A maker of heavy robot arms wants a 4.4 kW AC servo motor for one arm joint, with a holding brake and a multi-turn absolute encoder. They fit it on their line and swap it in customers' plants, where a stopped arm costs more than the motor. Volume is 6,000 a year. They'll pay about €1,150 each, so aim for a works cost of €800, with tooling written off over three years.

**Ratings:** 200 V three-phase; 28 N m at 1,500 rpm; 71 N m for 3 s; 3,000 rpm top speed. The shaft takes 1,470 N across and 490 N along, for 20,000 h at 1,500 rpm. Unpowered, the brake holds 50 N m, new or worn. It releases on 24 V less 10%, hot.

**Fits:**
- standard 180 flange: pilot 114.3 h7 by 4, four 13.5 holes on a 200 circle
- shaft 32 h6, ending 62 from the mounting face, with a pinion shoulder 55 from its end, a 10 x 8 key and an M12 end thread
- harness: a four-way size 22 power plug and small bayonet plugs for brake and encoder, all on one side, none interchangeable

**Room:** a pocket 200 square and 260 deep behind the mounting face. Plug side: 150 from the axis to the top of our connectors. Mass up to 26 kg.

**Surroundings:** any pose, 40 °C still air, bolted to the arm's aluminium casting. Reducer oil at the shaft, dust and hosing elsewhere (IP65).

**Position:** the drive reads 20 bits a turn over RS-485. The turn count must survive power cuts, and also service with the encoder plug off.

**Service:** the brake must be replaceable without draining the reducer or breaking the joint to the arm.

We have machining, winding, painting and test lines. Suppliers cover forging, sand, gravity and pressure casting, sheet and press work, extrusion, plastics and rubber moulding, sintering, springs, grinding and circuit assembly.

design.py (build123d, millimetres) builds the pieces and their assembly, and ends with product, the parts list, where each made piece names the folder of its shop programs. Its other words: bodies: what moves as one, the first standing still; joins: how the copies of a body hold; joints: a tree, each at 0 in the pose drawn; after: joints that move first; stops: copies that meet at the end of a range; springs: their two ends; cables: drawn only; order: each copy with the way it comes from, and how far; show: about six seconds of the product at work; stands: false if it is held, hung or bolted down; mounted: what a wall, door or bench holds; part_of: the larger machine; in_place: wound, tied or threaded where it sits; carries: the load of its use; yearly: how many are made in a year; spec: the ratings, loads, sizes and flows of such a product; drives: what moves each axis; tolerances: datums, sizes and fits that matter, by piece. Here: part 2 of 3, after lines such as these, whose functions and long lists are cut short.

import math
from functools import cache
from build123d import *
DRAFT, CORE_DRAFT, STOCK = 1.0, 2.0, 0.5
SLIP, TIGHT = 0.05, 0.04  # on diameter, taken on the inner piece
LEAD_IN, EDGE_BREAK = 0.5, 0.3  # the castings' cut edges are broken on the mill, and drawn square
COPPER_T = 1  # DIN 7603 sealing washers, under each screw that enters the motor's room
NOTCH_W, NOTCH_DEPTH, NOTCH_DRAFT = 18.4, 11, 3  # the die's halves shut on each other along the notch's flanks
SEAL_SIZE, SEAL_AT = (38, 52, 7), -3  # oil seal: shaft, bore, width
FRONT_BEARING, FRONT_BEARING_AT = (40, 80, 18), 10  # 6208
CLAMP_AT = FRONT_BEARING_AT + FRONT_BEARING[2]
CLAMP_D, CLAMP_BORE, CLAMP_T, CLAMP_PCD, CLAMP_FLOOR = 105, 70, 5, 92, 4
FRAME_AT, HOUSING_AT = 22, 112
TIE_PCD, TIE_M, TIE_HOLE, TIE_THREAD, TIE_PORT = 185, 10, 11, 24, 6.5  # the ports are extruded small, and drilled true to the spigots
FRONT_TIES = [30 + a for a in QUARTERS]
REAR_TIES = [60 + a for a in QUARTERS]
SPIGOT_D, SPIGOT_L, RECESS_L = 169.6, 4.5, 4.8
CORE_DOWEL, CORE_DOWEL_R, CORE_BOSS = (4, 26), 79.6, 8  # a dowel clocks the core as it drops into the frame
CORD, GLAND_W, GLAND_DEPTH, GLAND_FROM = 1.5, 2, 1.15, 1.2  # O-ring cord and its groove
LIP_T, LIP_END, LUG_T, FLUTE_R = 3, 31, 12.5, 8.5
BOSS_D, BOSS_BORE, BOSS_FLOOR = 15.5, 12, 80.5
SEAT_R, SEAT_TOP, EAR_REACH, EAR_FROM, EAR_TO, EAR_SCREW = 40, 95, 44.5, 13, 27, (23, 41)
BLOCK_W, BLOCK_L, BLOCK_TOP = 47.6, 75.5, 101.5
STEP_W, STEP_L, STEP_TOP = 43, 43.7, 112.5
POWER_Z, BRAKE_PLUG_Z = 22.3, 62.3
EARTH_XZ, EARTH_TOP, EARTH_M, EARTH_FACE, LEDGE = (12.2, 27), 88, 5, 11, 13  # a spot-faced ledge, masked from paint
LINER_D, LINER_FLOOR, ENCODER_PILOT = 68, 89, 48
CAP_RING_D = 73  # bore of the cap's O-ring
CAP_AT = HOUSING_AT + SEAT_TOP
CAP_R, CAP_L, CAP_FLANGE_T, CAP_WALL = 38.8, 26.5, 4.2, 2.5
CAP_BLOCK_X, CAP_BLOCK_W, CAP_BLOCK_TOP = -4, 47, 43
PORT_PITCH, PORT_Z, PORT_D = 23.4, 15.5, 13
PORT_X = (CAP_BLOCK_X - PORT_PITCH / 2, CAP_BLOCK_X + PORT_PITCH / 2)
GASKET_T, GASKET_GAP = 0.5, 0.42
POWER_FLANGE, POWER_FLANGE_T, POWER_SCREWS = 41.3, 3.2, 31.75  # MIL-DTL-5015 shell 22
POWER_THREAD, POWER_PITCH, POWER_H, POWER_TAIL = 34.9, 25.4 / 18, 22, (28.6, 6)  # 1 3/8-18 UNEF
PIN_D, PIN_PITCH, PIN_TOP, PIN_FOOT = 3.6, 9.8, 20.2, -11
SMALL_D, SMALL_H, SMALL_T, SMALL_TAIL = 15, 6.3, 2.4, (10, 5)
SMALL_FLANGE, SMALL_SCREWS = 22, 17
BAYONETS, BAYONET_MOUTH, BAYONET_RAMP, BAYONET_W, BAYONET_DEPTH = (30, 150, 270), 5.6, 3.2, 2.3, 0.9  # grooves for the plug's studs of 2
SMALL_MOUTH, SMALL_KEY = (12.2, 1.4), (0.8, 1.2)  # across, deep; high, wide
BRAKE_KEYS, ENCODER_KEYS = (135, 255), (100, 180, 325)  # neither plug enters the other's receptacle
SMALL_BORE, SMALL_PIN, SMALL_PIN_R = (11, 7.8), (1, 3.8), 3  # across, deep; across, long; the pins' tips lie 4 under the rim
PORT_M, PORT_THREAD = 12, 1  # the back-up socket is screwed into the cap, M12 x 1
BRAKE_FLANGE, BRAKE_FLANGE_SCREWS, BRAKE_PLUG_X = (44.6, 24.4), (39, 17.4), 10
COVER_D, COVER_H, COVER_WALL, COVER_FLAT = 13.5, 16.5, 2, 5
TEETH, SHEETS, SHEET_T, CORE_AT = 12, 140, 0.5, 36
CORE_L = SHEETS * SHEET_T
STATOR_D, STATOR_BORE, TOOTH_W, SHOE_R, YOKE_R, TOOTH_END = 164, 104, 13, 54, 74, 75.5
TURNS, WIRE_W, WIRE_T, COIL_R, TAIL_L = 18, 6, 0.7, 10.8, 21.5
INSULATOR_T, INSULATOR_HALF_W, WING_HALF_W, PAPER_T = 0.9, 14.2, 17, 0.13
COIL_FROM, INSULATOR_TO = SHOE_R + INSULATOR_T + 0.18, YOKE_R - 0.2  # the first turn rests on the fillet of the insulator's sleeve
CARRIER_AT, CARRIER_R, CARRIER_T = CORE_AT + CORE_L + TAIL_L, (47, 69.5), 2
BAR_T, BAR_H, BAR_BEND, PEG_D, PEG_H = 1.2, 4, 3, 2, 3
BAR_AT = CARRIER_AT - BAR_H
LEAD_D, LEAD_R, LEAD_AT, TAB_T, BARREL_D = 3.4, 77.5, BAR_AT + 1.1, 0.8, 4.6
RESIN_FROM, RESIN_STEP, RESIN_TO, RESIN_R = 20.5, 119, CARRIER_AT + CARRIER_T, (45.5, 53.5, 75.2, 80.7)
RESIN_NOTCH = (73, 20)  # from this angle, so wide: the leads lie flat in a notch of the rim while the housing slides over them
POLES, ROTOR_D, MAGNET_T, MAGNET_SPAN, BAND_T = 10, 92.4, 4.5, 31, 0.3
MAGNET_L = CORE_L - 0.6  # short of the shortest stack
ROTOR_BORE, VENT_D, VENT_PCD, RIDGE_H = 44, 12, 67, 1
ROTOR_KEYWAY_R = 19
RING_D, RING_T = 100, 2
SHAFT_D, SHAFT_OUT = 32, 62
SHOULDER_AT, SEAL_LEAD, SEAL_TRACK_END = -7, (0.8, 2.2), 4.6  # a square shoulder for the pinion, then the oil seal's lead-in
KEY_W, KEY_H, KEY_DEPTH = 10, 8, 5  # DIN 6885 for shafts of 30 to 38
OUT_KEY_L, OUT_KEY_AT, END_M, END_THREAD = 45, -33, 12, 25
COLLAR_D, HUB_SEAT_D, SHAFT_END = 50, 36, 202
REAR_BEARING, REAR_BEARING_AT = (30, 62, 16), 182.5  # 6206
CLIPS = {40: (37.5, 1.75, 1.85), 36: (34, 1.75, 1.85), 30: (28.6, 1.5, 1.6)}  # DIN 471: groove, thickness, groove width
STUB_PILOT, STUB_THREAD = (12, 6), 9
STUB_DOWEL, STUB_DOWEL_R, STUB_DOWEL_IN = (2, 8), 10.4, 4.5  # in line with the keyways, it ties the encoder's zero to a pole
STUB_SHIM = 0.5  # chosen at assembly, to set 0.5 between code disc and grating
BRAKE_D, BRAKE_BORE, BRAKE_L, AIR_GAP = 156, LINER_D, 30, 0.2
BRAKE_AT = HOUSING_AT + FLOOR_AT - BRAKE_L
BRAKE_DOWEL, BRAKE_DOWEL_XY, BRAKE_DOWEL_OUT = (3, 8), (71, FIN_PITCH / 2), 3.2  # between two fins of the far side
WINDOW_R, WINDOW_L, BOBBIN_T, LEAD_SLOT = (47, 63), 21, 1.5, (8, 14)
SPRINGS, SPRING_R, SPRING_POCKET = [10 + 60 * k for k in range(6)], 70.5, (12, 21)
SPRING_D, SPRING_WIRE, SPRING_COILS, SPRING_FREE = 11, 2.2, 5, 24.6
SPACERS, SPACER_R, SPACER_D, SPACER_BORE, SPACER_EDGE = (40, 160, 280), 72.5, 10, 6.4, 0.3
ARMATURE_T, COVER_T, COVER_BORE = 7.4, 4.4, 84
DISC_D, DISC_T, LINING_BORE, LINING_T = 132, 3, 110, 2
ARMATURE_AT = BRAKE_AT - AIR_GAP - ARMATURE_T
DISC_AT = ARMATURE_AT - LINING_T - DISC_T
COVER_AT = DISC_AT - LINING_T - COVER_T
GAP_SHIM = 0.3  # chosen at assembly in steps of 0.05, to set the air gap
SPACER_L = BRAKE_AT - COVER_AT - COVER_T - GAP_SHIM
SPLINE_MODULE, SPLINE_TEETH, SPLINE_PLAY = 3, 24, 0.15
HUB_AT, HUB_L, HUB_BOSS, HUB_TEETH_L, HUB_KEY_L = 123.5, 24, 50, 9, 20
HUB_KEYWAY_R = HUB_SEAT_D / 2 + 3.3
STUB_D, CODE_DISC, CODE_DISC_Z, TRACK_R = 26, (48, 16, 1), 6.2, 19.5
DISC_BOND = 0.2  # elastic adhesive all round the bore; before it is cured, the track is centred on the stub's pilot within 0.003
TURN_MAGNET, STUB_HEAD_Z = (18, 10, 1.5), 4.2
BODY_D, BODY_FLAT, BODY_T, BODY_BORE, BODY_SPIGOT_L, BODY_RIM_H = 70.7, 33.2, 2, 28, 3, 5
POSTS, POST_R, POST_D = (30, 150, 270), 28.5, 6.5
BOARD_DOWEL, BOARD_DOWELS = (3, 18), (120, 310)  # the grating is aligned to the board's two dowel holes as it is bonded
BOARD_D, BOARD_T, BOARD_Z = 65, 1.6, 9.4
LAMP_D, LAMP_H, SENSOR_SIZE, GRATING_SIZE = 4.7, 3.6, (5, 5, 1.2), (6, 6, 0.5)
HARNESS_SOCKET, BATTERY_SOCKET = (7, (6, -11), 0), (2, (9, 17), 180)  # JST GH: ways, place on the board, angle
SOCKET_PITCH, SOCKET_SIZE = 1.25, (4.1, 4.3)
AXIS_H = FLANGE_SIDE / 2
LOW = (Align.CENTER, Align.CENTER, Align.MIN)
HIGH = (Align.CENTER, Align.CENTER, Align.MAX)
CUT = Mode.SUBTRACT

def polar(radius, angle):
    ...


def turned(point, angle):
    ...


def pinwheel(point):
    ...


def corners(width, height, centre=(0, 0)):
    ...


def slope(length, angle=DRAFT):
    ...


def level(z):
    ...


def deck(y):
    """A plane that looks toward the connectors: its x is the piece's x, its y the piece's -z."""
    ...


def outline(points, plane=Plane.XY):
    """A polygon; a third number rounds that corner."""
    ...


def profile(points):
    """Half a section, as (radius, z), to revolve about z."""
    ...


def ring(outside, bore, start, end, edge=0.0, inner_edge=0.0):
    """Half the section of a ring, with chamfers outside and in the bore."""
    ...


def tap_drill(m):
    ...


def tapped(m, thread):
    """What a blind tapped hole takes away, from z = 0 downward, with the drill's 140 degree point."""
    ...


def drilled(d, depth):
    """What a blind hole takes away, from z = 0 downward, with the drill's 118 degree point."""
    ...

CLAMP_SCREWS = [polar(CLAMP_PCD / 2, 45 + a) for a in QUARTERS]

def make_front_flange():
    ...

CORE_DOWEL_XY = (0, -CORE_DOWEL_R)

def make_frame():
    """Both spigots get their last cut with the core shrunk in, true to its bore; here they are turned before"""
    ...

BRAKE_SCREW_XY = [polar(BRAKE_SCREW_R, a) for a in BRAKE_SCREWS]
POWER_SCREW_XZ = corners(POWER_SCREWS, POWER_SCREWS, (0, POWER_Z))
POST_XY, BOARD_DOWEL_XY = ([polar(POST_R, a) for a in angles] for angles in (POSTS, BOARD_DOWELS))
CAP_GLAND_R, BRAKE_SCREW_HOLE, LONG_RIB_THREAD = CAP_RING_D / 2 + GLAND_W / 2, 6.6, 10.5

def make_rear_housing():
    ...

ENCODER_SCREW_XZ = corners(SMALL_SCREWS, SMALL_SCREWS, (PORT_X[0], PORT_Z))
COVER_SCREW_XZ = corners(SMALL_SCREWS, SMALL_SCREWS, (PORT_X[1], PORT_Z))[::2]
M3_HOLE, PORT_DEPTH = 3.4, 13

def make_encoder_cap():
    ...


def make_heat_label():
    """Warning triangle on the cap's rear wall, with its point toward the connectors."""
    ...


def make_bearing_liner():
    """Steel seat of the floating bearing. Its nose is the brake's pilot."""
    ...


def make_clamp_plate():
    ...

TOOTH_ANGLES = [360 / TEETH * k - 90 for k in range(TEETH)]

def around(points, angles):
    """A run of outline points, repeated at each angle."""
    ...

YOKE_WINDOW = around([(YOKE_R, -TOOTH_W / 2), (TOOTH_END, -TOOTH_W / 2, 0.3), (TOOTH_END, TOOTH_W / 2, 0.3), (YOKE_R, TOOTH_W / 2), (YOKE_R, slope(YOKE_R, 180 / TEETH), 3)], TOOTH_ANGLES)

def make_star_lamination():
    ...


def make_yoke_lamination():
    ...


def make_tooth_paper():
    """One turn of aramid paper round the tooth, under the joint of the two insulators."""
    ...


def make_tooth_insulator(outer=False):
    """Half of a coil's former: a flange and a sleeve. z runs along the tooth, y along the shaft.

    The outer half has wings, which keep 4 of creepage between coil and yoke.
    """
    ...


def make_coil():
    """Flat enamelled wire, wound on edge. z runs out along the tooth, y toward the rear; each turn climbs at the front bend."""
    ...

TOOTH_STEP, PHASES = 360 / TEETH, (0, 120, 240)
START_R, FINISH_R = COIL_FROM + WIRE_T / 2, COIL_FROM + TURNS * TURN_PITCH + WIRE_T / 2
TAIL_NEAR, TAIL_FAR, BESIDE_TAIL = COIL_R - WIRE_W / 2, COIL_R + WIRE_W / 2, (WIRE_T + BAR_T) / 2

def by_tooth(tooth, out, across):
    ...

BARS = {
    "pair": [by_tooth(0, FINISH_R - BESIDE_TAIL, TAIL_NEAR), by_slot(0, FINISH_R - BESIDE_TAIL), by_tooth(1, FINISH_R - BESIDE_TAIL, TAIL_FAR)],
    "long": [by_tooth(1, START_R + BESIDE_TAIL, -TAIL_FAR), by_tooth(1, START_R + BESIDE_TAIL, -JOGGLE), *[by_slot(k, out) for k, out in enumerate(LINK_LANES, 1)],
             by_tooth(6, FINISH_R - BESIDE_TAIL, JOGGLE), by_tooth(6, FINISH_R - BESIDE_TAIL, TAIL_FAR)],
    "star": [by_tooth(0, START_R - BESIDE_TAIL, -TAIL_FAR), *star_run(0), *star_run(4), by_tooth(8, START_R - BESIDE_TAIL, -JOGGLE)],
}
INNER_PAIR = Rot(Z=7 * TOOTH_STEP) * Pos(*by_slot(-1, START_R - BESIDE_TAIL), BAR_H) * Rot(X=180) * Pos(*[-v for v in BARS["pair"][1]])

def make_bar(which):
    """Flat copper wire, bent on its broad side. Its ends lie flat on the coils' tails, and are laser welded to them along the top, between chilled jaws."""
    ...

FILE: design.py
def pegs(which, *legs):
    """A place on each side of the middle of these legs of a bar."""
    runs = [(Vector(*BARS[which][k]), Vector(*BARS[which][k + 1])) for k in legs]
    return [(a + b) / 2 + (b - a).normalized().cross(Vector(0, 0, side)) * ((BAR_T + PEG_D) / 2 + 0.1) for a, b in runs for side in (-1, 1)]


@cache
def make_ring_carrier():
    """It is pushed over the welded bars. Its pegs keep the long ones apart while the resin is poured, and its windows clear the welds' beads."""
    with BuildPart() as carrier:
        with BuildSketch():
            Circle(CARRIER_R[1])
            Circle(CARRIER_R[0], mode=CUT)
            with Locations(*[Rot(Z=a) * Pos(START_R, -COIL_R) for a in TOOTH_ANGLES]):
                RectangleRounded(WIRE_T + 2 * BAR_T + 1, WIRE_W + 1, 1, mode=CUT)
        extrude(amount=CARRIER_T)
        with BuildSketch():
            with Locations(*[turned((p.X, p.Y), a) for a in PHASES for p in (*pegs("long", 2, 4), *pegs("star", 2))]):
                Circle(PEG_D / 2)
        extrude(amount=-PEG_H, taper=CORE_DRAFT)
    return carrier.part


TERMINAL_R, LEAD_TEETH = FINISH_R + WIRE_T / 2 + TAB_T + BARREL_D / 2 - 0.3, (7, 11, 3)


@cache
def make_lead_terminal():
    """A tab that is welded to a coil's finish, with a barrel that is crimped on the phase lead."""
    with BuildPart() as terminal:
        with Locations((FINISH_R + WIRE_T / 2, COIL_R)):
            Box(TAB_T, WIRE_W, BAR_H, align=(Align.MIN, Align.CENTER, Align.MIN))
        with Locations((TERMINAL_R, COIL_R, LEAD_AT - BAR_AT)):
            Cylinder(BARREL_D / 2, WIRE_W, rotation=(90, 0, 0))
    return terminal.part


# Each phase lead runs round the carrier's rim in the resin, and leaves it under the power receptacle: (x, y, station)
LEAD_WAYS = [
    [(*by_tooth(7, TERMINAL_R, TAIL_NEAR), LEAD_AT), *[(*polar(LEAD_R, a), LEAD_AT) for a in range(205, 129, -15)], (*polar(LEAD_R, 118), LEAD_AT + 1.5), (-24, 73.5, LEAD_AT + 5.5),
     (-14, 78, LEAD_AT + 5), (-8.5, 86, LEAD_AT + 3)],
    [(*by_tooth(11, TERMINAL_R, TAIL_FAR), LEAD_AT), *[(*polar(LEAD_R, a), LEAD_AT) for a in range(-8, 68, 15)], (19, 76.5, LEAD_AT), (11, 82, LEAD_AT)],
    [(*by_tooth(3, TERMINAL_R, TAIL_NEAR), LEAD_AT), (-2.5, 77, LEAD_AT), (2, 82, LEAD_AT)],
]


def make_potting():
    """Resin, cast under vacuum. It bonds the coils to the core, parts the phases, and also fills the thin gaps, which are left open here"""
    bore, inner, outer, rim = RESIN_R
    shoe = Plane((SHOE_R, 0, CORE_AT + CORE_L / 2), x_dir=(0, 1, 0), z_dir=(1, 0, 0))
    with BuildPart() as tooth:
        for start, end, half in ((0, INSULATOR_T, INSULATOR_HALF_W), (0, YOKE_R - SHOE_R, TAIL_FAR), (INSULATOR_TO - SHOE_R - INSULATOR_T, YOKE_R - SHOE_R, INSULATOR_HALF_W)):
            with BuildSketch(shoe.offset(start)):
                SlotCenterToCenter(CORE_L, 2 * half, rotation=90)
                if start:
                    Rectangle(2 * WING_HALF_W, CORE_L + 6)
            extrude(amount=end - start)
        with Locations((START_R, -COIL_R, CORE_AT + CORE_L), (FINISH_R, COIL_R, CORE_AT + CORE_L)):
            Box(WIRE_T, WIRE_W, TAIL_L, align=LOW)
    with BuildPart() as leads:
        for way in LEAD_WAYS:
            with BuildLine() as path:
                Spline(*way)
            with BuildSketch(Plane(path.line @ 0, z_dir=path.line % 0)):
                Circle(LEAD_D / 2 + 0.3)
            sweep()
    fittings = [*[Rot(Z=a) * part for a in PHASES for part in (make_bar("pair"), INNER_PAIR * make_bar("pair"), make_bar("long"))], make_bar("star"),
                *[Rot(Z=k * TOOTH_STEP) * make_lead_terminal() for k in LEAD_TEETH]]
    with BuildPart() as resin:
        revolve(profile([(inner, RESIN_FROM), (outer, RESIN_FROM, 2), (outer, RESIN_STEP - 4), (rim, RESIN_STEP), (rim, RESIN_TO, 0.8),
                         (bore, RESIN_TO), (bore, RESIN_STEP), (inner, RESIN_STEP - 4)]), Axis.Z)
        revolve(Rot(Z=RESIN_NOTCH[0]) * ring(STATOR_D, 2 * outer, RESIN_STEP - 4, RESIN_TO), Axis.Z, RESIN_NOTCH[1], mode=CUT)
        with BuildSketch(level(CORE_AT)):
            Circle(STATOR_D / 2)
            add(outline(YOKE_WINDOW), mode=CUT)
            RegularPolygon(SHOE_R + INSULATOR_T, TEETH, major_radius=False, rotation=TOOTH_STEP / 2)
            with PolarLocations(YOKE_R, TEETH):
                Rectangle(2 * (TOOTH_END - YOKE_R) + 1, TOOTH_W + 1)
        extrude(amount=CORE_L, mode=CUT)
        add([Rot(Z=a) * tooth.part for a in TOOTH_ANGLES], mode=CUT)
        for part in (Pos(Z=CARRIER_AT) * make_ring_carrier(), [Pos(Z=BAR_AT) * part for part in fittings], leads.part):
            add(part, mode=CUT)
    return resin.part


# ================================================================ Rotor

POLE_ANGLES = [360 / POLES * k for k in range(POLES)]
RIDGE_W = 2 * ROTOR_D / 2 * math.sin(math.radians(180 / POLES - MAGNET_SPAN / 2)) - 0.2
VENTS = [polar(VENT_PCD / 2, a) for a in POLE_ANGLES]


@cache
def rotor_outline():
    """A disc with a low ridge between each two magnets."""
    with BuildSketch() as sketch:
        Circle(ROTOR_D / 2)
        with PolarLocations(ROTOR_D / 2, POLES, start_angle=180 / POLES):
            RectangleRounded(2 * RIDGE_H, RIDGE_W, 0.3)
    return sketch.sketch


@cache
def rotor_bore():
    """The bore, with a tongue that keys the lamination to the shaft."""
    with BuildSketch() as sketch:
        Circle(ROTOR_BORE / 2)
        with Locations((ROTOR_KEYWAY_R + 0.2, 0)):
            RectangleRounded(KEY_H, KEY_W - 0.1, 0.4, align=(Align.MIN, Align.CENTER), mode=CUT)
    return sketch.sketch


def make_rotor_lamination():
    with BuildPart() as sheet:
        with BuildSketch():
            add(rotor_outline())
            add(rotor_bore(), mode=CUT)
            with Locations(*VENTS):
                Circle(VENT_D / 2, mode=CUT)
        extrude(amount=SHEET_T)
    return sheet.part


GLUE = 0.03


def make_magnet():
    with BuildPart() as magnet:
        revolve(Rot(Z=-MAGNET_SPAN / 2) * ring(ROTOR_D + 2 * MAGNET_T, ROTOR_D + 2 * GLUE, 0, MAGNET_L), Axis.Z, MAGNET_SPAN)
    return magnet.part


def make_magnet_band():
    with BuildPart() as band:
        revolve(ring(ROTOR_D + 2 * (MAGNET_T + BAND_T), ROTOR_D + 2 * MAGNET_T, 0, MAGNET_L), Axis.Z)
    return band.part


RING_BORE = [(ROTOR_BORE / 2 + LEAD_IN, 0), (ROTOR_BORE / 2, LEAD_IN), (ROTOR_BORE / 2, RING_T)]


def make_balance_ring():
    with BuildPart() as balance:
        revolve(profile([(RING_D / 2, RING_T), (RING_D / 2, 0), *RING_BORE]), Axis.Z)
    return balance.part


def journal(d, start, end, first=0.0, last=0.0):
    """One diameter of the shaft, with a chamfer at either end."""
    return list(dict.fromkeys([(d / 2 - first, start), (d / 2, start + first), (d / 2, end - last), (d / 2 - last, end)]))


def relieved(d, start, end, relief_d, relief_end):
    """A seat, and the thinner length over which its part slides on."""
    return [(d / 2, start), (d / 2, end - LEAD_IN), (relief_d / 2, end), (relief_d / 2, relief_end)]


COLLAR_END, HUB_END, REAR_BEARING_END = CORE_AT - RING_T, HUB_AT + HUB_L, REAR_BEARING_AT + REAR_BEARING[2]
SHAFT_FRONT = [*journal(SHAFT_D - 0.01, -SHAFT_OUT, SHOULDER_AT, 1), (SEAL_SIZE[0] / 2 - SEAL_LEAD[0], SHOULDER_AT), (SEAL_SIZE[0] / 2, SHOULDER_AT + SEAL_LEAD[1]),
               (SEAL_SIZE[0] / 2, SEAL_TRACK_END), *journal(FRONT_BEARING[0] + 0.014, SEAL_TRACK_END + 1, CLAMP_AT), (COLLAR_D / 2, CLAMP_AT)]
SHAFT_REAR = [(COLLAR_D / 2, COLLAR_END), *relieved(ROTOR_BORE + 1.5 * TIGHT, COLLAR_END, CORE_AT + CORE_L + RING_T + 2, ROTOR_BORE - 1, HUB_AT),
              *relieved(HUB_SEAT_D - 0.03, HUB_AT, HUB_END + 5, HUB_SEAT_D - 0.6, REAR_BEARING_AT),
              *journal(REAR_BEARING[0] + 0.012, REAR_BEARING_AT, SHAFT_END, last=LEAD_IN)]
SHAFT_GROOVES = [(40, FRONT_BEARING_AT - CLIPS[40][2]), (36, HUB_END), (30, REAR_BEARING_END)]  # seat diameter, station
KEYWAYS = {"output": (SHAFT_D / 2 - KEY_DEPTH, OUT_KEY_AT, OUT_KEY_L),  # floor radius, middle, length
           "rotor": (ROTOR_KEYWAY_R, (CORE_AT + HUB_AT) / 2, HUB_AT - CORE_AT + KEY_W),
           "hub": (HUB_SEAT_D / 2 - KEY_DEPTH, HUB_AT + HUB_L / 2, HUB_KEY_L)}


def make_shaft():
    with BuildPart() as shaft:
        revolve(profile([(0, -SHAFT_OUT), *SHAFT_FRONT, *SHAFT_REAR, (0, SHAFT_END)]), Axis.Z)
        for d, z in SHAFT_GROOVES:
            revolve(ring(d + 1, CLIPS[d][0], z, z + CLIPS[d][2]), Axis.Z, mode=CUT)
        for floor, z, length in KEYWAYS.values():
            with BuildSketch(Plane.YZ.offset(floor)):
                with Locations((0, z)):
                    SlotOverall(length, KEY_W, rotation=90)
            extrude(amount=KEY_H, mode=CUT)
        with Locations(Pos(0, 0, -SHAFT_OUT) * Rot(X=180)):
            add(tapped(END_M, END_THREAD), mode=CUT)
        revolve(profile([(0, SHAFT_END), *STUB_SEAT, (0, STUB_SEAT[-1][1])]), Axis.Z, mode=CUT)
        with Locations((0, 0, SHAFT_END - STUB_PILOT[1])):
            add(tapped(4, STUB_THREAD), mode=CUT)
        with Locations((STUB_DOWEL_R, 0, SHAFT_END)):
            add(drilled(STUB_DOWEL[0], STUB_DOWEL_IN), mode=CUT)
    return shaft.part


STUB_SEAT = [(STUB_PILOT[0] / 2 + LEAD_IN, SHAFT_END), (STUB_PILOT[0] / 2, SHAFT_END - LEAD_IN), (STUB_PILOT[0] / 2, SHAFT_END - STUB_PILOT[1])]


# ================================================================ Brake

SPRING_XY = [polar(SPRING_R, a) for a in SPRINGS]
SPACER_XY = [polar(SPACER_R, a) for a in SPACERS]
BRAKE_THREAD, BRAKE_EDGE, BRAKE_DOWEL_HOLE = 13, 1.5, (BRAKE_DOWEL[0] + 0.3, BRAKE_DOWEL_OUT + 1)
BRAKE_OUTSIDE = [(BRAKE_D / 2 - 0.3, 0), (BRAKE_D / 2, 0.3), (BRAKE_D / 2, BRAKE_L - BRAKE_EDGE), (BRAKE_D / 2 - BRAKE_EDGE, BRAKE_L)]
BRAKE_INSIDE = [(BRAKE_BORE / 2 + 1, BRAKE_L), (BRAKE_BORE / 2, BRAKE_L - 1), (BRAKE_BORE / 2, LEAD_IN), (BRAKE_BORE / 2 + LEAD_IN, 0)]


def make_brake_body():
    """Its bore is its pilot on the liner. The leads lie in a flute of the rim while it slides into the housing."""
    with BuildPart() as body:
        revolve(profile(BRAKE_OUTSIDE + BRAKE_INSIDE), Axis.Z)
        revolve(ring(2 * WINDOW_R[1], 2 * WINDOW_R[0], 0, WINDOW_L), Axis.Z, mode=CUT)
        with Locations(*SPRING_XY):
            Cylinder(SPRING_POCKET[0] / 2, SPRING_POCKET[1], align=LOW, mode=CUT)
        with Locations((0, WINDOW_R[1] - 2)):
            Box(LEAD_SLOT[0], BRAKE_D, LEAD_SLOT[1], align=(Align.CENTER, Align.MIN, Align.MIN), mode=CUT)
        with Locations((0, BRAKE_D / 2)):
            Hole(LEAD_SLOT[0] / 2)
        with Locations((*BRAKE_DOWEL_XY, BRAKE_L)):
            add(drilled(*BRAKE_DOWEL_HOLE), mode=CUT)
        with Locations(*[Pos(x, y) * Rot(X=180) for x, y in SPACER_XY]):
            add(tapped(6, BRAKE_THREAD), mode=CUT)
        with Locations(*[(x, y, BRAKE_L) for x, y in BRAKE_SCREW_XY]):
            CounterBoreHole(tap_drill(6) / 2, 6 / 2, BRAKE_THREAD)
    return body.part


BOBBIN_H = (WINDOW_L - 1) / 2
WINDING_R = (WINDOW_R[0] + 0.1 + slope(BOBBIN_H) + BOBBIN_T, WINDOW_R[1] - 0.8)


def make_brake_bobbin():
    """Half of the brake coil's former. A flat on its rim keeps the gate's stub clear of the window's wall."""
    bore, lean, rim = WINDOW_R[0] + 0.1, slope(BOBBIN_H), WINDOW_R[1] - 0.2
    with BuildPart() as bobbin:
        revolve(profile([(bore + lean, 0, 1.5 * BOBBIN_T), (rim, 0), (rim, BOBBIN_T), (WINDING_R[0], BOBBIN_T, BOBBIN_T / 2), (bore + BOBBIN_T, BOBBIN_H), (bore, BOBBIN_H)]), Axis.Z)
        split(bisect_by=Plane.YZ.offset(WINDING_R[1]), keep=Keep.BOTTOM)
    return bobbin.part


def make_brake_winding():
    (bore, rim), length = WINDING_R, 2 * (BOBBIN_H - BOBBIN_T)
    with BuildPart() as winding:
        revolve(profile([(bore, 0, BOBBIN_T / 2), (rim, 0), (rim, length), (bore, length, BOBBIN_T / 2)]), Axis.Z)
    return winding.part


SPRING_L = SPRING_POCKET[1] + AIR_GAP


def make_brake_spring():
    with BuildPart() as spring:
        revolve(ring(SPRING_D, SPRING_D - 2 * SPRING_WIRE, 0, SPRING_L), Axis.Z)
    return spring.part


ARMATURE_GUIDE, ARMATURE_FLAT = SPACER_D + 0.25, SPACER_R + 3.7


@cache
def armature_rim():
    """With a flat at each spacer, where the reamed guide opens to the outside."""
    with BuildSketch() as sketch:
        Circle(BRAKE_D / 2)
        with Locations(*[Rot(Z=a) * Pos(ARMATURE_FLAT, 0) for a in SPACERS]):
            Rectangle(SPACER_D, BRAKE_D / 2, align=(Align.MIN, Align.CENTER), mode=CUT)
    return sketch.sketch


def make_armature():
    with BuildPart() as armature:
        extrude(armature_rim(), ARMATURE_T)
        Hole(BRAKE_BORE / 2)
        with Locations(*SPACER_XY):
            Hole(ARMATURE_GUIDE / 2)
    return armature.part


@cache
def cover_plan():
    """With an open notch for each screw."""
    with BuildSketch() as sketch:
        Circle(BRAKE_D / 2)
        Circle(COVER_BORE / 2, mode=CUT)
        with Locations(*[Rot(Z=a) * Pos(SPACER_R + 5, 0) for a in SPACERS]):
            SlotCenterToCenter(10, BRAKE_SCREW_HOLE, mode=CUT)
        fillet([v for v in sketch.vertices() if any(math.dist((v.X, v.Y), polar(BRAKE_D / 2, a)) < BRAKE_SCREW_HOLE / 2 + 0.5 for a in SPACERS)], 1)
    return sketch.sketch


def make_brake_cover():
    with BuildPart() as cover:
        extrude(cover_plan(), COVER_T)
    return cover.part


def make_brake_spacer():
    with BuildPart() as spacer:
        revolve(ring(SPACER_D, SPACER_BORE, 0, SPACER_L, SPACER_EDGE), Axis.Z)
    return spacer.part


PITCH_R = SPLINE_MODULE * SPLINE_TEETH / 2
BASE_R = PITCH_R * math.cos(math.radians(20))
SPLINE_ANGLES = [360 / SPLINE_TEETH * k for k in range(SPLINE_TEETH)]


def flank(radii, side, play=0.0):
    """Points on one involute flank of the hub tooth that lies along +x."""
    def involute(r):
        angle = math.acos(min(BASE_R / r, 1))
        return math.tan(angle) - angle

    return [polar(r, side * math.degrees(math.pi / 2 / SPLINE_TEETH + involute(PITCH_R) - involute(r) + play / PITCH_R)) for r in radii]


DISC_RADII = [BASE_R + 0.2, PITCH_R - 0.4, PITCH_R + 0.8, PITCH_R + 2.1, PITCH_R + SPLINE_MODULE + 0.4]
DISC_SPLINE = around(flank(DISC_RADII, -1, SPLINE_PLAY / 2) + flank(DISC_RADII[::-1], 1, SPLINE_PLAY / 2), SPLINE_ANGLES)


def make_brake_disc():
    with BuildPart() as disc:
        with BuildSketch():
            Circle(DISC_D / 2)
            add(outline(DISC_SPLINE), mode=CUT)
        extrude(amount=DISC_T)
    return disc.part


def make_brake_lining():
    with BuildPart() as lining:
        revolve(ring(DISC_D, LINING_BORE, 0, LINING_T), Axis.Z)
    return lining.part


HUB_OUTSIDE = [*journal(HUB_BOSS, 0, HUB_L - HUB_TEETH_L, LEAD_IN), *journal(2 * (PITCH_R + SPLINE_MODULE), HUB_L - HUB_TEETH_L, HUB_L, LEAD_IN, 1)]
HUB_INSIDE = [(HUB_SEAT_D / 2 + LEAD_IN, 0), (HUB_SEAT_D / 2, LEAD_IN), (HUB_SEAT_D / 2, HUB_L)]


def make_brake_hub():
    root, tip, step = PITCH_R - 1.25 * SPLINE_MODULE, PITCH_R + SPLINE_MODULE + 0.5, 360 / SPLINE_TEETH
    radii = [BASE_R, BASE_R + 0.5, PITCH_R, PITCH_R + 1.8, tip]
    with BuildSketch(level(HUB_L - HUB_TEETH_L)) as gap:
        with BuildLine():
            near, far = flank(radii, 1, -SPLINE_PLAY / 2), [turned(p, step) for p in flank(radii, -1, -SPLINE_PLAY / 2)]
            foot = math.degrees(math.atan2(near[0][1], near[0][0]))
            Spline(*near)
            Spline(*far)
            Polyline(near[0], polar(root, foot), polar(root, step - foot), far[0])
            Line(near[-1], far[-1])
        make_face()
        fillet(gap.vertices().sort_by_distance((0, 0, 0))[:2], 0.38 * SPLINE_MODULE + 0.2)
    with BuildPart() as hub:
        revolve(profile(HUB_OUTSIDE + HUB_INSIDE[::-1]), Axis.Z)
        extrude([(Rot(Z=a) * gap.sketch).face() for a in SPLINE_ANGLES], HUB_TEETH_L, dir=(0, 0, 1), mode=CUT)
        Box(HUB_KEYWAY_R, KEY_W, HUB_L, align=(Align.MIN, Align.CENTER, Align.MIN), mode=CUT)
    return hub.part


# ================================================================ Encoder

STUB_FOOT, MAGNET_Z = SHAFT_END + STUB_SHIM - CAP_AT, CODE_DISC_Z + CODE_DISC[2]
STUB_TOP, STUB_HOLE, STUB_HEAD_HOLE = MAGNET_Z + TURN_MAGNET[2], 5, 7.6  # the hole is tapped M5, to jack the stub out
STUB_TIGHT, STUB_DOWEL_HOLE = 0.015, (STUB_DOWEL[0] + 0.1, 4)
STUB_PILOT_END = [*journal(STUB_PILOT[0] + STUB_TIGHT, STUB_FOOT - STUB_PILOT[1] + 1, STUB_FOOT, LEAD_IN), (STUB_D / 2, STUB_FOOT)]
STUB_DISC_END = [(STUB_D / 2, CODE_DISC_Z), *journal(CODE_DISC[1] - 2 * DISC_BOND, CODE_DISC_Z, MAGNET_Z, last=0.2), *journal(TURN_MAGNET[1] - DISC_BOND, MAGNET_Z, STUB_TOP, last=0.3)]


def make_encoder_stub():
    """Its ground pilot sits without play in the shaft. The disc's zero and the magnet's north are bonded in line with the dowel's hole."""
    with BuildPart() as stub:
        revolve(profile([(0, STUB_PILOT_END[0][1]), *STUB_PILOT_END, *STUB_DISC_END, (0, STUB_TOP)]), Axis.Z)
        with Locations((0, 0, STUB_TOP)):
            CounterBoreHole(STUB_HOLE / 2, STUB_HEAD_HOLE / 2, STUB_TOP - STUB_HEAD_Z)
        with Locations(Pos(STUB_DOWEL_R, 0, STUB_FOOT) * Rot(X=180)):
            add(drilled(*STUB_DOWEL_HOLE), mode=CUT)
    return stub.part


def make_encoder_body():
    """Carries lamp and board. Its spigot guides it onto the housing, and its rim guides and clocks the cap."""
    with BuildPart() as body:
        with BuildSketch() as plan:
            Circle(BODY_D / 2)
            split(bisect_by=Plane.XZ.offset(-BODY_FLAT), keep=Keep.TOP)
            fillet(plan.vertices().group_by(Axis.Y)[-1], 6)
        extrude(amount=BODY_RIM_H, taper=1.5)
        with BuildSketch(level(BODY_RIM_H)):
            add(plan.sketch)
            offset(amount=0.3 - BODY_T)
        extrude(amount=BODY_T - BODY_RIM_H, taper=1.5, mode=CUT)
        r = (ENCODER_PILOT - 0.25) / 2
        revolve(profile([(r - 1.5, 0), (r - 1.4, -BODY_SPIGOT_L), (r - 0.4, -BODY_SPIGOT_L), (r - 0.03, 0.6 - BODY_SPIGOT_L), (r, 0)]), Axis.Z)
        with BuildSketch(level(BODY_T)):
            with Locations(*POST_XY, *BOARD_DOWEL_XY):
                Circle(POST_D / 2 + 0.15)
        extrude(amount=BOARD_Z - BODY_T, taper=DRAFT)
        with BuildSketch(level(BODY_T)):
            with Locations((TRACK_R, 0)):
                Circle(LAMP_D / 2 + 1.3)
                Circle(LAMP_D / 2 + 0.05, mode=CUT)
                Rectangle(LAMP_D, 3.2, align=(Align.MIN, Align.CENTER), mode=CUT)
        extrude(amount=LAMP_H - 1, taper=DRAFT)
        with BuildSketch():
            Circle(BODY_BORE / 2)
            with Locations(*POST_XY):
                Circle(M3_HOLE / 2 + 0.1)
            with Locations(*BOARD_DOWEL_XY):
                Circle(M3_HOLE / 2)
        extrude(amount=BOARD_Z, taper=-DRAFT / 2, mode=CUT)
    return body.part


BOARD_HOLE, BOARD_DOWEL_HOLE = 3.2, BOARD_DOWEL[0] + SLIP


def make_encoder_board():
    with BuildPart() as board:
        with BuildSketch():
            Circle(BOARD_D / 2)
            with Locations(*POST_XY):
                Circle(BOARD_HOLE / 2, mode=CUT)
            with Locations(*BOARD_DOWEL_XY):
                Circle(BOARD_DOWEL_HOLE / 2, mode=CUT)
        extrude(amount=BOARD_T)
    return board.part


def make_ring(outside, bore, thickness):
    with BuildPart() as part:
        revolve(ring(outside, bore, 0, thickness, inner_edge=0.3), Axis.Z)
    return part.part


def make_washer(outside, bore, thickness):
    with BuildPart() as washer:
        revolve(ring(outside, bore, 0, thickness), Axis.Z)
    return washer.part


def make_chip(size):
    with BuildPart() as chip:
        Box(*size, align=LOW)
    return chip.part


def make_lamp():
    with BuildPart() as lamp:
        revolve(profile([(0, 0), (LAMP_D / 2, 0), (LAMP_D / 2, LAMP_H, 1.5), (0, LAMP_H)]), Axis.Z)
    return lamp.part


def make_board_socket(ways):
    """JST GH side-entry header. Its mouth looks along -y."""
    depth, height = SOCKET_SIZE
    with BuildPart() as socket:
        Box(SOCKET_PITCH * ways + 3.2, depth, height, align=LOW)
        with Locations((0, -0.7, 0.6)):
            Box(SOCKET_PITCH * ways + 1.3, depth, height - 1.6, align=LOW, mode=CUT)
            Box(1.2, depth, height - 1, align=LOW, mode=CUT)
    return socket.part


PLUG_OUT = 4.6

def make_board_plug(ways):
    """JST GH plug with its key, drawn where it sits in the header."""
    depth, height = SOCKET_SIZE
    with BuildPart() as plug:
        with Locations((0, depth / 2 - 0.7, 0.6)):
            for width, high in ((SOCKET_PITCH * ways + 1.3, height - 1.6), (1.1, height - 1.1)):
                Box(width, PLUG_OUT + depth / 2 - 0.7, high, align=(Align.CENTER, Align.MAX, Align.MIN))
    return plug.part


# ================================================================ Connectors

def make_power_receptacle():
    """MIL-DTL-5015 box receptacle, shell 22."""
    crest, root, start = POWER_THREAD / 2, POWER_THREAD / 2 - 0.75, POWER_FLANGE_T + 3
    ridges = [p for k in range(9) for z in [start + k * POWER_PITCH] for p in ((root, z + 0.1), (crest, z + 0.6), (crest, z + 0.8), (root, z + 1.3))]
    with BuildPart() as shell:
        with BuildSketch():
            RectangleRounded(POWER_FLANGE, POWER_FLANGE, 4)
            with GridLocations(POWER_SCREWS, POWER_SCREWS, 2, 2):
                Circle(1.6, mode=CUT)
        extrude(amount=POWER_FLANGE_T)
        revolve(profile([(0, -POWER_TAIL[1]), (POWER_TAIL[0] / 2, -POWER_TAIL[1]), (POWER_TAIL[0] / 2, 1), (root, 1), *ridges, (root, POWER_H - 0.4), (root - 0.4, POWER_H),
                         (15.4, POWER_H), (15.1, POWER_H - 0.4), (15.1, 6), (0, 6)]), Axis.Z)
        with Locations((0, -14.6, 6)):
            Box(2.2, 1.6, POWER_H - 8, align=LOW)
        with GridLocations(PIN_PITCH, PIN_PITCH, 2, 2):
            Hole(PIN_D / 2)
    return shell.part


def make_power_pin():
    """Size 8 contact. It is crimped on its lead, and clicks into the receptacle from behind."""
    with BuildPart() as pin:
        revolve(profile([(0, PIN_FOOT), (2.6, PIN_FOOT), (2.6, -POWER_TAIL[1]), (PIN_D / 2, -POWER_TAIL[1]), (PIN_D / 2, PIN_TOP, 1.7), (0, PIN_TOP)]), Axis.Z)
    return pin.part


def bayonet_groove():
    """What one groove takes from the barrel, on +x, with the rim at z = 0. Its ramp turns the plug's ring, whose stud then springs back under the nose."""
    half, nose = BAYONET_MOUTH / 2, BAYONET_MOUTH / 2 - BAYONET_W
    floor, bend = -BAYONET_RAMP - BAYONET_W, BAYONET_W / 2 - 0.1
    slot = [(-half - 0.5, 0.5), (nose + 0.3, -BAYONET_RAMP - 0.1, 0.3), (-half, -BAYONET_RAMP, bend), (-half, floor, bend), (half, floor, BAYONET_W), (half, 0.5)]
    with BuildPart() as groove:
        extrude(outline(slot, Plane.YZ), SMALL_D, dir=(1, 0, 0))
        Cylinder(SMALL_D / 2 - BAYONET_DEPTH, 4 * SMALL_H, mode=CUT)
    return groove.part


def make_small_receptacle(flange, screws, barrel_x, contacts, keys):
    """A flanged receptacle with a die-cast shell, three bayonet grooves, keys in its bore and sunk crimp contacts."""
    top, floor, key_top = SMALL_T + SMALL_H, SMALL_T + SMALL_H - SMALL_BORE[1], SMALL_T + SMALL_H - SMALL_MOUTH[1]
    with BuildPart() as receptacle:
        with BuildSketch():
            RectangleRounded(*flange, 2.2)
            with GridLocations(*screws, 2, 2):
                Circle(1.6, mode=CUT)
        extrude(amount=SMALL_T)
        with Locations((barrel_x, 0)):
            Cylinder(SMALL_D / 2, top, align=LOW)
            Cylinder(SMALL_TAIL[0] / 2, SMALL_TAIL[1], align=HIGH)
        chamfer(receptacle.edges().group_by(Axis.Z)[-1], 0.2)
        with Locations((barrel_x, 0, top)):
            CounterBoreHole(SMALL_BORE[0] / 2, SMALL_MOUTH[0] / 2, SMALL_MOUTH[1], SMALL_BORE[1])
        add([Pos(barrel_x, 0, top) * Rot(Z=a) * bayonet_groove() for a in BAYONETS], mode=CUT)
        with BuildSketch(level(floor)):
            with Locations(*[Pos(barrel_x, 0) * Rot(Z=a) * Pos(SMALL_BORE[0] / 2, 0) for a in keys]):
                Rectangle(2 * SMALL_KEY[0], SMALL_KEY[1])
        extrude(amount=key_top - floor)
        with Locations(*[(barrel_x + x, y, floor) for x, y in (polar(SMALL_PIN_R, 360 / contacts * k) for k in range(contacts))]):
            Cylinder(SMALL_PIN[0] / 2, SMALL_PIN[1], align=LOW)
    return receptacle.part


PORT_SOCKET, PORT_TAIL, PORT_FLATS = (15, 1, 5.6, 9), 7, 14  # flange, its thickness, body, its height


def make_port_socket():
    """It is screwed down on the gasket by the flats of its flange, and stays there with the cover off."""
    with BuildPart() as socket:
        with BuildSketch():
            Circle(PORT_SOCKET[0] / 2)
            Rectangle(PORT_FLATS, PORT_SOCKET[0], mode=Mode.INTERSECT)
        extrude(amount=PORT_SOCKET[1])
        Cylinder(PORT_SOCKET[2] / 2, PORT_SOCKET[3], align=LOW)
        Cylinder(PORT_M / 2, PORT_TAIL, align=HIGH)
        with Locations((0, 0, PORT_SOCKET[3])):
            Box(4, 2.2, 6, align=HIGH, mode=CUT)
            Box(1.2, 2, 6, align=(Align.CENTER, Align.MIN, Align.MAX), mode=CUT)
    return socket.part


def port_cover_room():
    with BuildPart() as room:
        with BuildSketch():
            Circle(COVER_D / 2 + 0.2 - COVER_WALL)
            split(bisect_by=Plane.YZ.offset(COVER_WALL - COVER_FLAT - 0.1))
        extrude(amount=SMALL_T + COVER_H - COVER_WALL, taper=DRAFT)
        fillet(room.edges().group_by(Axis.Z)[-1], 1.2)
        Cylinder(PORT_SOCKET[0] / 2 + 0.1, PORT_SOCKET[1], align=LOW)
    return room.part


def make_port_cover():
    """Closes the port for a back-up battery, which keeps the turn count while the encoder cable is off."""
    top = SMALL_T + COVER_H
    with BuildPart() as cover:
        with BuildSketch():
            RectangleRounded(SMALL_FLANGE, SMALL_FLANGE, 2.2)
            with Locations(*corners(SMALL_SCREWS, SMALL_SCREWS)[1::2]):
                Circle(1.6, mode=CUT)
        extrude(amount=SMALL_T)
        revolve(profile([(0, SMALL_T), (COVER_D / 2 + 0.2, SMALL_T), (COVER_D / 2 + 0.2 - slope(COVER_H), top, 3), (0, top)]), Axis.Z)
        extrude(profile([(-COVER_FLAT, SMALL_T), (slope(COVER_H) - COVER_FLAT, top), (-COVER_D, top), (-COVER_D, SMALL_T)]), COVER_D / 2, both=True, mode=CUT)
        add(port_cover_room(), mode=CUT)
    return cover.part


# Outline, then holes as (x, y, diameter)
GASKETS = {
    "power": ((POWER_FLANGE, POWER_FLANGE, 4), [(0, 0, POWER_TAIL[0] + 1.4), *[(*p, 3.2) for p in corners(POWER_SCREWS, POWER_SCREWS)]]),
    "brake": ((*BRAKE_FLANGE, 2.2), [(BRAKE_PLUG_X, 0, SMALL_TAIL[0] + 1), *[(*p, 3.2) for p in corners(*BRAKE_FLANGE_SCREWS)]]),
    "encoder": ((PORT_PITCH + SMALL_FLANGE, SMALL_FLANGE, 2.2), [*[(x - CAP_BLOCK_X, 0, d) for x, d in zip(PORT_X, (SMALL_TAIL[0] + 1, PORT_M + 0.2))],
                                                                *[(x - CAP_BLOCK_X, PORT_Z - z, 3.2) for x, z in ENCODER_SCREW_XZ + COVER_SCREW_XZ]]),
}


def make_gasket(which):
    size, holes = GASKETS[which]
    with BuildPart() as gasket:
        with BuildSketch():
            RectangleRounded(*size)
            for x, y, d in holes:
                with Locations((x, y)):
                    Circle(d / 2, mode=CUT)
        extrude(amount=GASKET_T)
    return gasket.part


LUG_SHEET, LUG_BARREL = 1, (-9, -3.5, 5)  # thickness; x, y and top of its barrel
EARTH_WASHER_T = 0.6  # under the lug, where its teeth bite the bare spot face


def make_earth_lug():
    with BuildPart() as lug:
        with BuildSketch():
            Circle(EARTH_M)
            SlotCenterPoint((LUG_BARREL[0] / 2, LUG_BARREL[1] / 2), LUG_BARREL[:2], 5.4)
            Circle(EARTH_M / 2 + 0.15, mode=CUT)
        extrude(amount=LUG_SHEET)
        with Locations(LUG_BARREL[:2]):
            Cylinder(2.6, LUG_BARREL[2], align=LOW)
    return lug.part


# ================================================================ Standard parts

def make_cap_screw(m, length):
    """ISO 4762."""
    head, key = {3: (5.5, 2.5), 4: (7, 3), 5: (8.5, 4), 6: (10, 5), 10: (16, 8)}[m]
    with BuildPart() as screw:
        revolve(profile([(0, -length), (m / 2 - 0.4, -length), (m / 2, 0.4 - length), (m / 2, 0), (head / 2, 0), (head / 2, 0.9 * m), (head / 2 - 0.09 * m, m), (0, m)]), Axis.Z)
        with BuildSketch(level(m)):
            RegularPolygon(key / 2, 6, major_radius=False)
        extrude(amount=-0.55 * m, mode=CUT)
    return screw.part


SEMS_WASHER = 0.7


def make_sems_screw(length):
    """M3 pan head with a cross recess and a captive spring washer."""
    tip, top = SEMS_WASHER - length, SEMS_WASHER + 2.2
    with BuildPart() as screw:
        revolve(profile([(0, tip), (1.15, tip), (1.5, tip + 0.35), (1.5, 0), (3.1, 0), (3.1, SEMS_WASHER), (2.75, SEMS_WASHER), (2.75, top, 1.2), (0, top)]), Axis.Z)
        with BuildSketch(level(top)):
            Rectangle(2.9, 0.7)
            Rectangle(0.7, 2.9)
        extrude(amount=-1.4, mode=CUT)
    return screw.part


TIE_WASHER_T = 2.5


def make_tie_washer():
    """DIN 7980, as tightened."""
    with BuildPart() as washer:
        revolve(ring(16, TIE_M + 0.2, 0, TIE_WASHER_T, 0.2), Axis.Z, 356)
    return washer.part


def make_dowel(d, length):
    """ISO 2338."""
    with BuildPart() as dowel:
        revolve(profile([(0, 0), *journal(d, 0, length, 0.3, 0.3), (0, length)]), Axis.Z)
    return dowel.part


def make_key(length):
    """DIN 6885 A."""
    with BuildPart() as key:
        with BuildSketch(Plane.YZ):
            SlotOverall(length - 0.1, KEY_W, rotation=90)
        extrude(amount=KEY_H)
    return key.part


def make_circlip(d):
    """DIN 471."""
    groove, thickness, _ = CLIPS[d]
    with BuildPart() as clip:
        with BuildSketch():
            with Locations((0.9, 0)):
                Circle(groove / 2 + 3.1)
            with Locations(polar(groove / 2 + 2.6, 168), polar(groove / 2 + 2.6, 192)):
                Circle(2.6)
                Circle(1, mode=CUT)
            Circle(groove / 2, mode=CUT)
            Rectangle(d, 2.5, align=(Align.MAX, Align.CENTER), mode=CUT)
        extrude(amount=thickness)
    return clip.part


def make_bearing_inner(size):
    """Inner ring with the balls."""
    bore, outside, width = size
    pitch, ball = (bore + outside) / 4, 0.3 * (outside - bore)
    with BuildPart() as inner:
        revolve(ring(2 * pitch - 0.6 * ball, bore, 0, width, inner_edge=1), Axis.Z)
        with Locations(*[(*polar(pitch, 40 * k), width / 2) for k in range(9)]):
            Sphere(ball / 2)
    return inner.part


def make_bearing_outer(size, play):
    """Outer ring with its raceway and both seals."""
    bore, outside, width = size
    pitch, ball = (bore + outside) / 4, 0.3 * (outside - bore)
    with BuildPart() as outer:
        revolve(ring(outside - play, 2 * pitch + 0.6 * ball, 0, width, 1), Axis.Z)
        with Locations((0, 0, width / 2)):
            Torus(pitch, ball / 2 + 0.04, mode=CUT)
        for z in (0.4, width - 1.4):
            revolve(ring(2 * pitch + 0.7 * ball, 2 * pitch - 0.6 * ball + 0.08, z, z + 1), Axis.Z)
    return outer.part


def make_oil_seal():
    """Double lip; the open side faces the reducer's oil."""
    shaft, bore, width = SEAL_SIZE[0] / 2, SEAL_SIZE[1] / 2 + 0.03, SEAL_SIZE[2]
    with BuildPart() as seal:
        revolve(profile([(bore, 0), (bore, width - 0.6), (bore - 0.6, width), (shaft, width), (shaft, width - 0.5), (shaft + 1, width - 2), (shaft, 2), (shaft, 1.6), (shaft + 1, 0.8),
                         (shaft + 3, 0.8), (shaft + 2.4, width - 1.8), (bore - 1.8, width - 1.8), (bore - 1.8, 0)]), Axis.Z)
    return seal.part


def make_o_ring(bore):
    with BuildPart() as o_ring:
        Torus((bore + CORD) / 2, CORD / 2)
    return o_ring.part


WAVE_H, WAVE_T, WAVE_R = HOUSING_AT + LINER_FLOOR - REAR_BEARING_END, 0.5, (25.5, 30.5)


def make_wave_washer():
    """Four waves, as fitted: 140 N. It is 4 high when free."""
    def rise(angle):
        return (WAVE_H - WAVE_T) * min(max(0.5 + 0.58 * math.sin(math.radians(4 * angle)), 0), 1)

    with BuildPart() as washer:
        for start in (0, 180):
            loft([Rot(Z=a) * ring(2 * WAVE_R[1], 2 * WAVE_R[0], rise(a), rise(a) + WAVE_T) for a in (start + 7.5 * k for k in range(25))], ruled=True)
    return washer.part


# ================================================================ Assembly

MOTOR = Plane((0, 0, AXIS_H), x_dir=(0, 1, 0), z_dir=(1, 0, 0)).location
FLIP = Rot(X=180)


def at(station, xy=(0, 0), angle=0):
    return MOTOR * Pos(*xy, station) * Rot(Z=angle)


def on_deck(station, y, xz=(0, 0)):
    """On a connector pad at height y of the casting that starts at this station."""
    return at(station) * deck(y).location * Pos(xz[0], -xz[1])


def on_tooth(angle, radius, station):
    """z out along the tooth, y toward the rear."""
    return at(station, angle=angle) * Plane((radius, 0, 0), x_dir=(0, 1, 0), z_dir=(1, 0, 0)).location


def on_board(socket):
    return at(CAP_AT + BOARD_Z + BOARD_T, *socket[1:])


SHEET_STATIONS = [CORE_AT + k * SHEET_T for k in range(SHEETS)]
POWER_DECK, BRAKE_DECK, CAP_DECK = STEP_TOP + GASKET_GAP, BLOCK_TOP + GASKET_GAP, CAP_BLOCK_TOP + GASKET_GAP
GASKET_SINK = (GASKET_T - GASKET_GAP) / 2
PIN_XZ = corners(PIN_PITCH, PIN_PITCH, (0, POWER_Z))
FRAME_RING_D = 167
FRAME_RINGS = (FRAME_AT - GLAND_FROM - GLAND_W / 2, HOUSING_AT + GLAND_FROM + GLAND_W / 2)

if __name__ == "__main__":
    star, yoke, rotor_sheet, coil = make_star_lamination(), make_yoke_lamination(), make_rotor_lamination(), make_coil()
    paper, inner_insulator, outer_insulator = make_tooth_paper(), make_tooth_insulator(), make_tooth_insulator(outer=True)
    magnet, balance_ring, pin, frame_ring = make_magnet(), make_balance_ring(), make_power_pin(), make_o_ring(FRAME_RING_D)
    spring, spacer, lining, bobbin = make_brake_spring(), make_brake_spacer(), make_brake_lining(), make_brake_bobbin()
    pair_link, long_link, terminal = make_bar("pair"), make_bar("long"), make_lead_terminal()
    tie_washer, long_sems, short_sems = make_tie_washer(), make_sems_screw(10), make_sems_screw(8)
    assembly = Compound(children=[
        at(0) * make_front_flange(),  # Front flange-1
        at(FRAME_AT) * make_frame(),  # Frame-1
        at(HOUSING_AT) * make_rear_housing(),  # Rear housing-1
        at(CAP_AT) * make_encoder_cap(),  # Encoder cap-1
        *[at(NOTCH_DEPTH, polar(TIE_PCD / 2, a)) * FLIP * make_cap_screw(TIE_M, 30) for a in FRONT_TIES],  # Front frame screw
        *[at(HOUSING_AT + LUG_T, polar(TIE_PCD / 2, a), a + 180) * tie_washer for a in REAR_TIES],  # Spring washer
        *[at(HOUSING_AT + LUG_T + TIE_WASHER_T, polar(TIE_PCD / 2, a)) * make_cap_screw(TIE_M, 35) for a in REAR_TIES],  # Rear frame screw
        *[at(station) * frame_ring for station in FRAME_RINGS],  # Frame O-ring
        at(CAP_AT - GLAND_DEPTH / 2) * make_o_ring(CAP_RING_D),  # Cap O-ring-1
        *[at(CAP_AT + CAP_FLANGE_T, xy) * make_cap_screw(3, 10) for xy in pinwheel(EAR_SCREW)],  # Cap screw
        at(CAP_AT + CAP_L) * make_heat_label(),  # Heat label-1

        *[at(station) * star for station in SHEET_STATIONS],  # Star lamination
        *[at(station) * yoke for station in SHEET_STATIONS],  # Yoke lamination
        *[on_tooth(a, COIL_FROM, CORE_AT) * coil for a in TOOTH_ANGLES],  # Coil
        *[on_tooth(a, SHOE_R, CORE_AT + CORE_L / 2) * paper for a in TOOTH_ANGLES],  # Tooth paper
        *[on_tooth(a, SHOE_R, CORE_AT + CORE_L / 2) * inner_insulator for a in TOOTH_ANGLES],  # Inner insulator
        *[on_tooth(a, INSULATOR_TO, CORE_AT + CORE_L / 2) * FLIP * outer_insulator for a in TOOTH_ANGLES],  # Outer insulator
        at(CARRIER_AT) * make_ring_carrier(),  # Ring carrier-1
        *[at(BAR_AT, angle=a) * place * pair_link for a in PHASES for place in (Pos(), INNER_PAIR)],  # Pair link
        *[at(BAR_AT, angle=a) * long_link for a in PHASES],  # Long link
        at(BAR_AT) * make_bar("star"),  # Star bar-1
        *[at(BAR_AT, angle=k * TOOTH_STEP) * terminal for k in LEAD_TEETH],  # Lead terminal
        at(0) * make_potting(),  # Potting-1
        at(FRAME_AT - SPIGOT_L, CORE_DOWEL_XY) * make_dowel(*CORE_DOWEL),  # Core dowel-1

        at(0) * make_shaft(),  # Shaft-1
        *[at(station) * rotor_sheet for station in SHEET_STATIONS],  # Rotor lamination
        *[at(station) * balance_ring for station in (COLLAR_END, CORE_AT + CORE_L)],  # Balance ring
        *[at(CORE_AT, angle=a) * magnet for a in POLE_ANGLES],  # Magnet
        at(CORE_AT) * make_magnet_band(),  # Magnet band-1
        at(OUT_KEY_AT, (SHAFT_D / 2 - KEY_DEPTH, 0)) * make_key(OUT_KEY_L),  # Output key-1
        at(SEAL_AT) * make_oil_seal(),  # Oil seal-1
        at(FRONT_BEARING_AT) * make_bearing_inner(FRONT_BEARING),  # Front bearing inner ring-1
        at(FRONT_BEARING_AT) * make_bearing_outer(FRONT_BEARING, 0.01),  # Front bearing outer ring-1
        at(FRONT_BEARING_AT - CLIPS[40][1]) * make_circlip(40),  # Front circlip-1
        at(CLAMP_AT) * make_clamp_plate(),  # Clamp plate-1
        *[at(CLAMP_FLOOR - COPPER_T, xy) * make_washer(8.9, 5.2, COPPER_T) for xy in CLAMP_SCREWS],  # Clamp screw seal
        *[at(CLAMP_FLOOR - COPPER_T, xy) * FLIP * make_cap_screw(5, 30) for xy in CLAMP_SCREWS],  # Clamp screw
        at(REAR_BEARING_AT) * make_bearing_inner(REAR_BEARING),  # Rear bearing inner ring-1
        at(REAR_BEARING_AT) * make_bearing_outer(REAR_BEARING, 0.01),  # Rear bearing outer ring-1
        at(REAR_BEARING_END) * make_circlip(30),  # Rear circlip-1
        at(REAR_BEARING_AT) * make_bearing_liner(),  # Bearing liner-1
        at(REAR_BEARING_END, angle=22.5) * make_wave_washer(),  # Wave washer-1

        at(HUB_AT) * make_brake_hub(),  # Brake hub-1
        at(HUB_AT + HUB_L / 2, (HUB_SEAT_D / 2 - KEY_DEPTH, 0)) * make_key(HUB_KEY_L),  # Hub key-1
        at(HUB_END) * make_circlip(36),  # Hub circlip-1
        at(BRAKE_AT + BRAKE_L - BRAKE_DOWEL_OUT, BRAKE_DOWEL_XY) * make_dowel(*BRAKE_DOWEL),  # Brake dowel-1
        at(BRAKE_AT) * make_brake_body(),  # Brake body-1
        at(BRAKE_AT + WINDOW_L) * FLIP * bobbin,  # Brake bobbin-1
        at(BRAKE_AT + WINDOW_L - 2 * BOBBIN_H) * bobbin,  # Brake bobbin-2
        at(BRAKE_AT + WINDOW_L - 2 * BOBBIN_H + BOBBIN_T) * make_brake_winding(),  # Brake winding-1
        *[at(BRAKE_AT - AIR_GAP, xy) * spring for xy in SPRING_XY],  # Brake spring
        at(ARMATURE_AT) * make_armature(),  # Armature-1
        at(DISC_AT) * make_brake_disc(),  # Brake disc-1
        *[at(station) * lining for station in (DISC_AT - LINING_T, DISC_AT + DISC_T)],  # Brake lining
        *[at(BRAKE_AT - SPACER_L, xy) * spacer for xy in SPACER_XY],  # Brake spacer
        *[at(COVER_AT + COVER_T, xy) * make_washer(SPACER_D, 6.1, GAP_SHIM) for xy in SPACER_XY],  # Air gap shim
        at(COVER_AT) * make_brake_cover(),  # Brake cover-1
        *[at(COVER_AT, xy) * FLIP * make_cap_screw(6, 30) for xy in SPACER_XY],  # Brake cover screw
        *[at(HOUSING_AT + BOSS_FLOOR, xy) * make_washer(9.9, 6.2, COPPER_T) for xy in BRAKE_SCREW_XY],  # Brake screw seal
        *[at(HOUSING_AT + BOSS_FLOOR + COPPER_T, xy) * make_cap_screw(6, 16) for xy in BRAKE_SCREW_XY],  # Brake mounting screw

        *[at(HOUSING_AT + LINER_FLOOR + 0.5, xy) * make_dowel(*BOARD_DOWEL) for xy in BOARD_DOWEL_XY],  # Board dowel
        at(SHAFT_END - STUB_DOWEL_IN, (STUB_DOWEL_R, 0)) * make_dowel(*STUB_DOWEL),  # Stub dowel-1
        at(CAP_AT) * make_encoder_body(),  # Encoder body-1
        at(CAP_AT + BODY_T, (TRACK_R, 0)) * make_lamp(),  # Encoder lamp-1
        at(SHAFT_END) * make_washer(18, STUB_PILOT[0] + 0.1, STUB_SHIM),  # Stub shim-1
        at(CAP_AT) * make_encoder_stub(),  # Encoder stub-1
        at(CAP_AT + STUB_HEAD_Z) * make_cap_screw(4, 20),  # Stub screw-1
        at(CAP_AT + CODE_DISC_Z) * make_ring(*CODE_DISC),  # Code disc-1
        at(CAP_AT + MAGNET_Z) * make_ring(*TURN_MAGNET),  # Turn magnet-1
        at(CAP_AT + BOARD_Z) * make_encoder_board(),  # Encoder board-1
        at(CAP_AT + BOARD_Z - SENSOR_SIZE[2], (TRACK_R, 0)) * make_chip(SENSOR_SIZE),  # Photodiode array-1
        at(CAP_AT + BOARD_Z - SENSOR_SIZE[2] - GRATING_SIZE[2], (TRACK_R, 0)) * make_chip(GRATING_SIZE),  # Grating-1
        *[at(CAP_AT + BOARD_Z + BOARD_T, xy) * make_cap_screw(3, 16) for xy in POST_XY],  # Board screw
        on_board(HARNESS_SOCKET) * make_board_socket(HARNESS_SOCKET[0]),  # Harness socket-1
        on_board(HARNESS_SOCKET) * make_board_plug(HARNESS_SOCKET[0]),  # Harness plug-1
        on_board(BATTERY_SOCKET) * make_board_socket(BATTERY_SOCKET[0]),  # Back-up socket-1
        on_board(BATTERY_SOCKET) * make_board_plug(BATTERY_SOCKET[0]),  # Back-up plug-1

        on_deck(HOUSING_AT, STEP_TOP - GASKET_SINK, (0, POWER_Z)) * make_gasket("power"),  # Power gasket-1
        on_deck(HOUSING_AT, POWER_DECK, (0, POWER_Z)) * make_power_receptacle(),  # Power receptacle-1
        *[on_deck(HOUSING_AT, POWER_DECK, xz) * pin for xz in PIN_XZ],  # Power pin
        on_deck(HOUSING_AT, EARTH_TOP, EARTH_XZ) * make_washer(10, 5.3, EARTH_WASHER_T),  # Earth washer-1
        on_deck(HOUSING_AT, EARTH_TOP + EARTH_WASHER_T, EARTH_XZ) * make_earth_lug(),  # Earth lug-1
        on_deck(HOUSING_AT, EARTH_TOP + EARTH_WASHER_T + LUG_SHEET, EARTH_XZ) * make_cap_screw(EARTH_M, 10),  # Earth screw-1
        on_deck(HOUSING_AT, BLOCK_TOP - GASKET_SINK, (0, BRAKE_PLUG_Z)) * make_gasket("brake"),  # Brake gasket-1
        on_deck(HOUSING_AT, BRAKE_DECK, (0, BRAKE_PLUG_Z)) * make_small_receptacle(BRAKE_FLANGE, BRAKE_FLANGE_SCREWS, BRAKE_PLUG_X, 2, BRAKE_KEYS),  # Brake receptacle-1
        *[on_deck(HOUSING_AT, POWER_DECK + POWER_FLANGE_T, xz) * long_sems for xz in POWER_SCREW_XZ],  # Receptacle screw
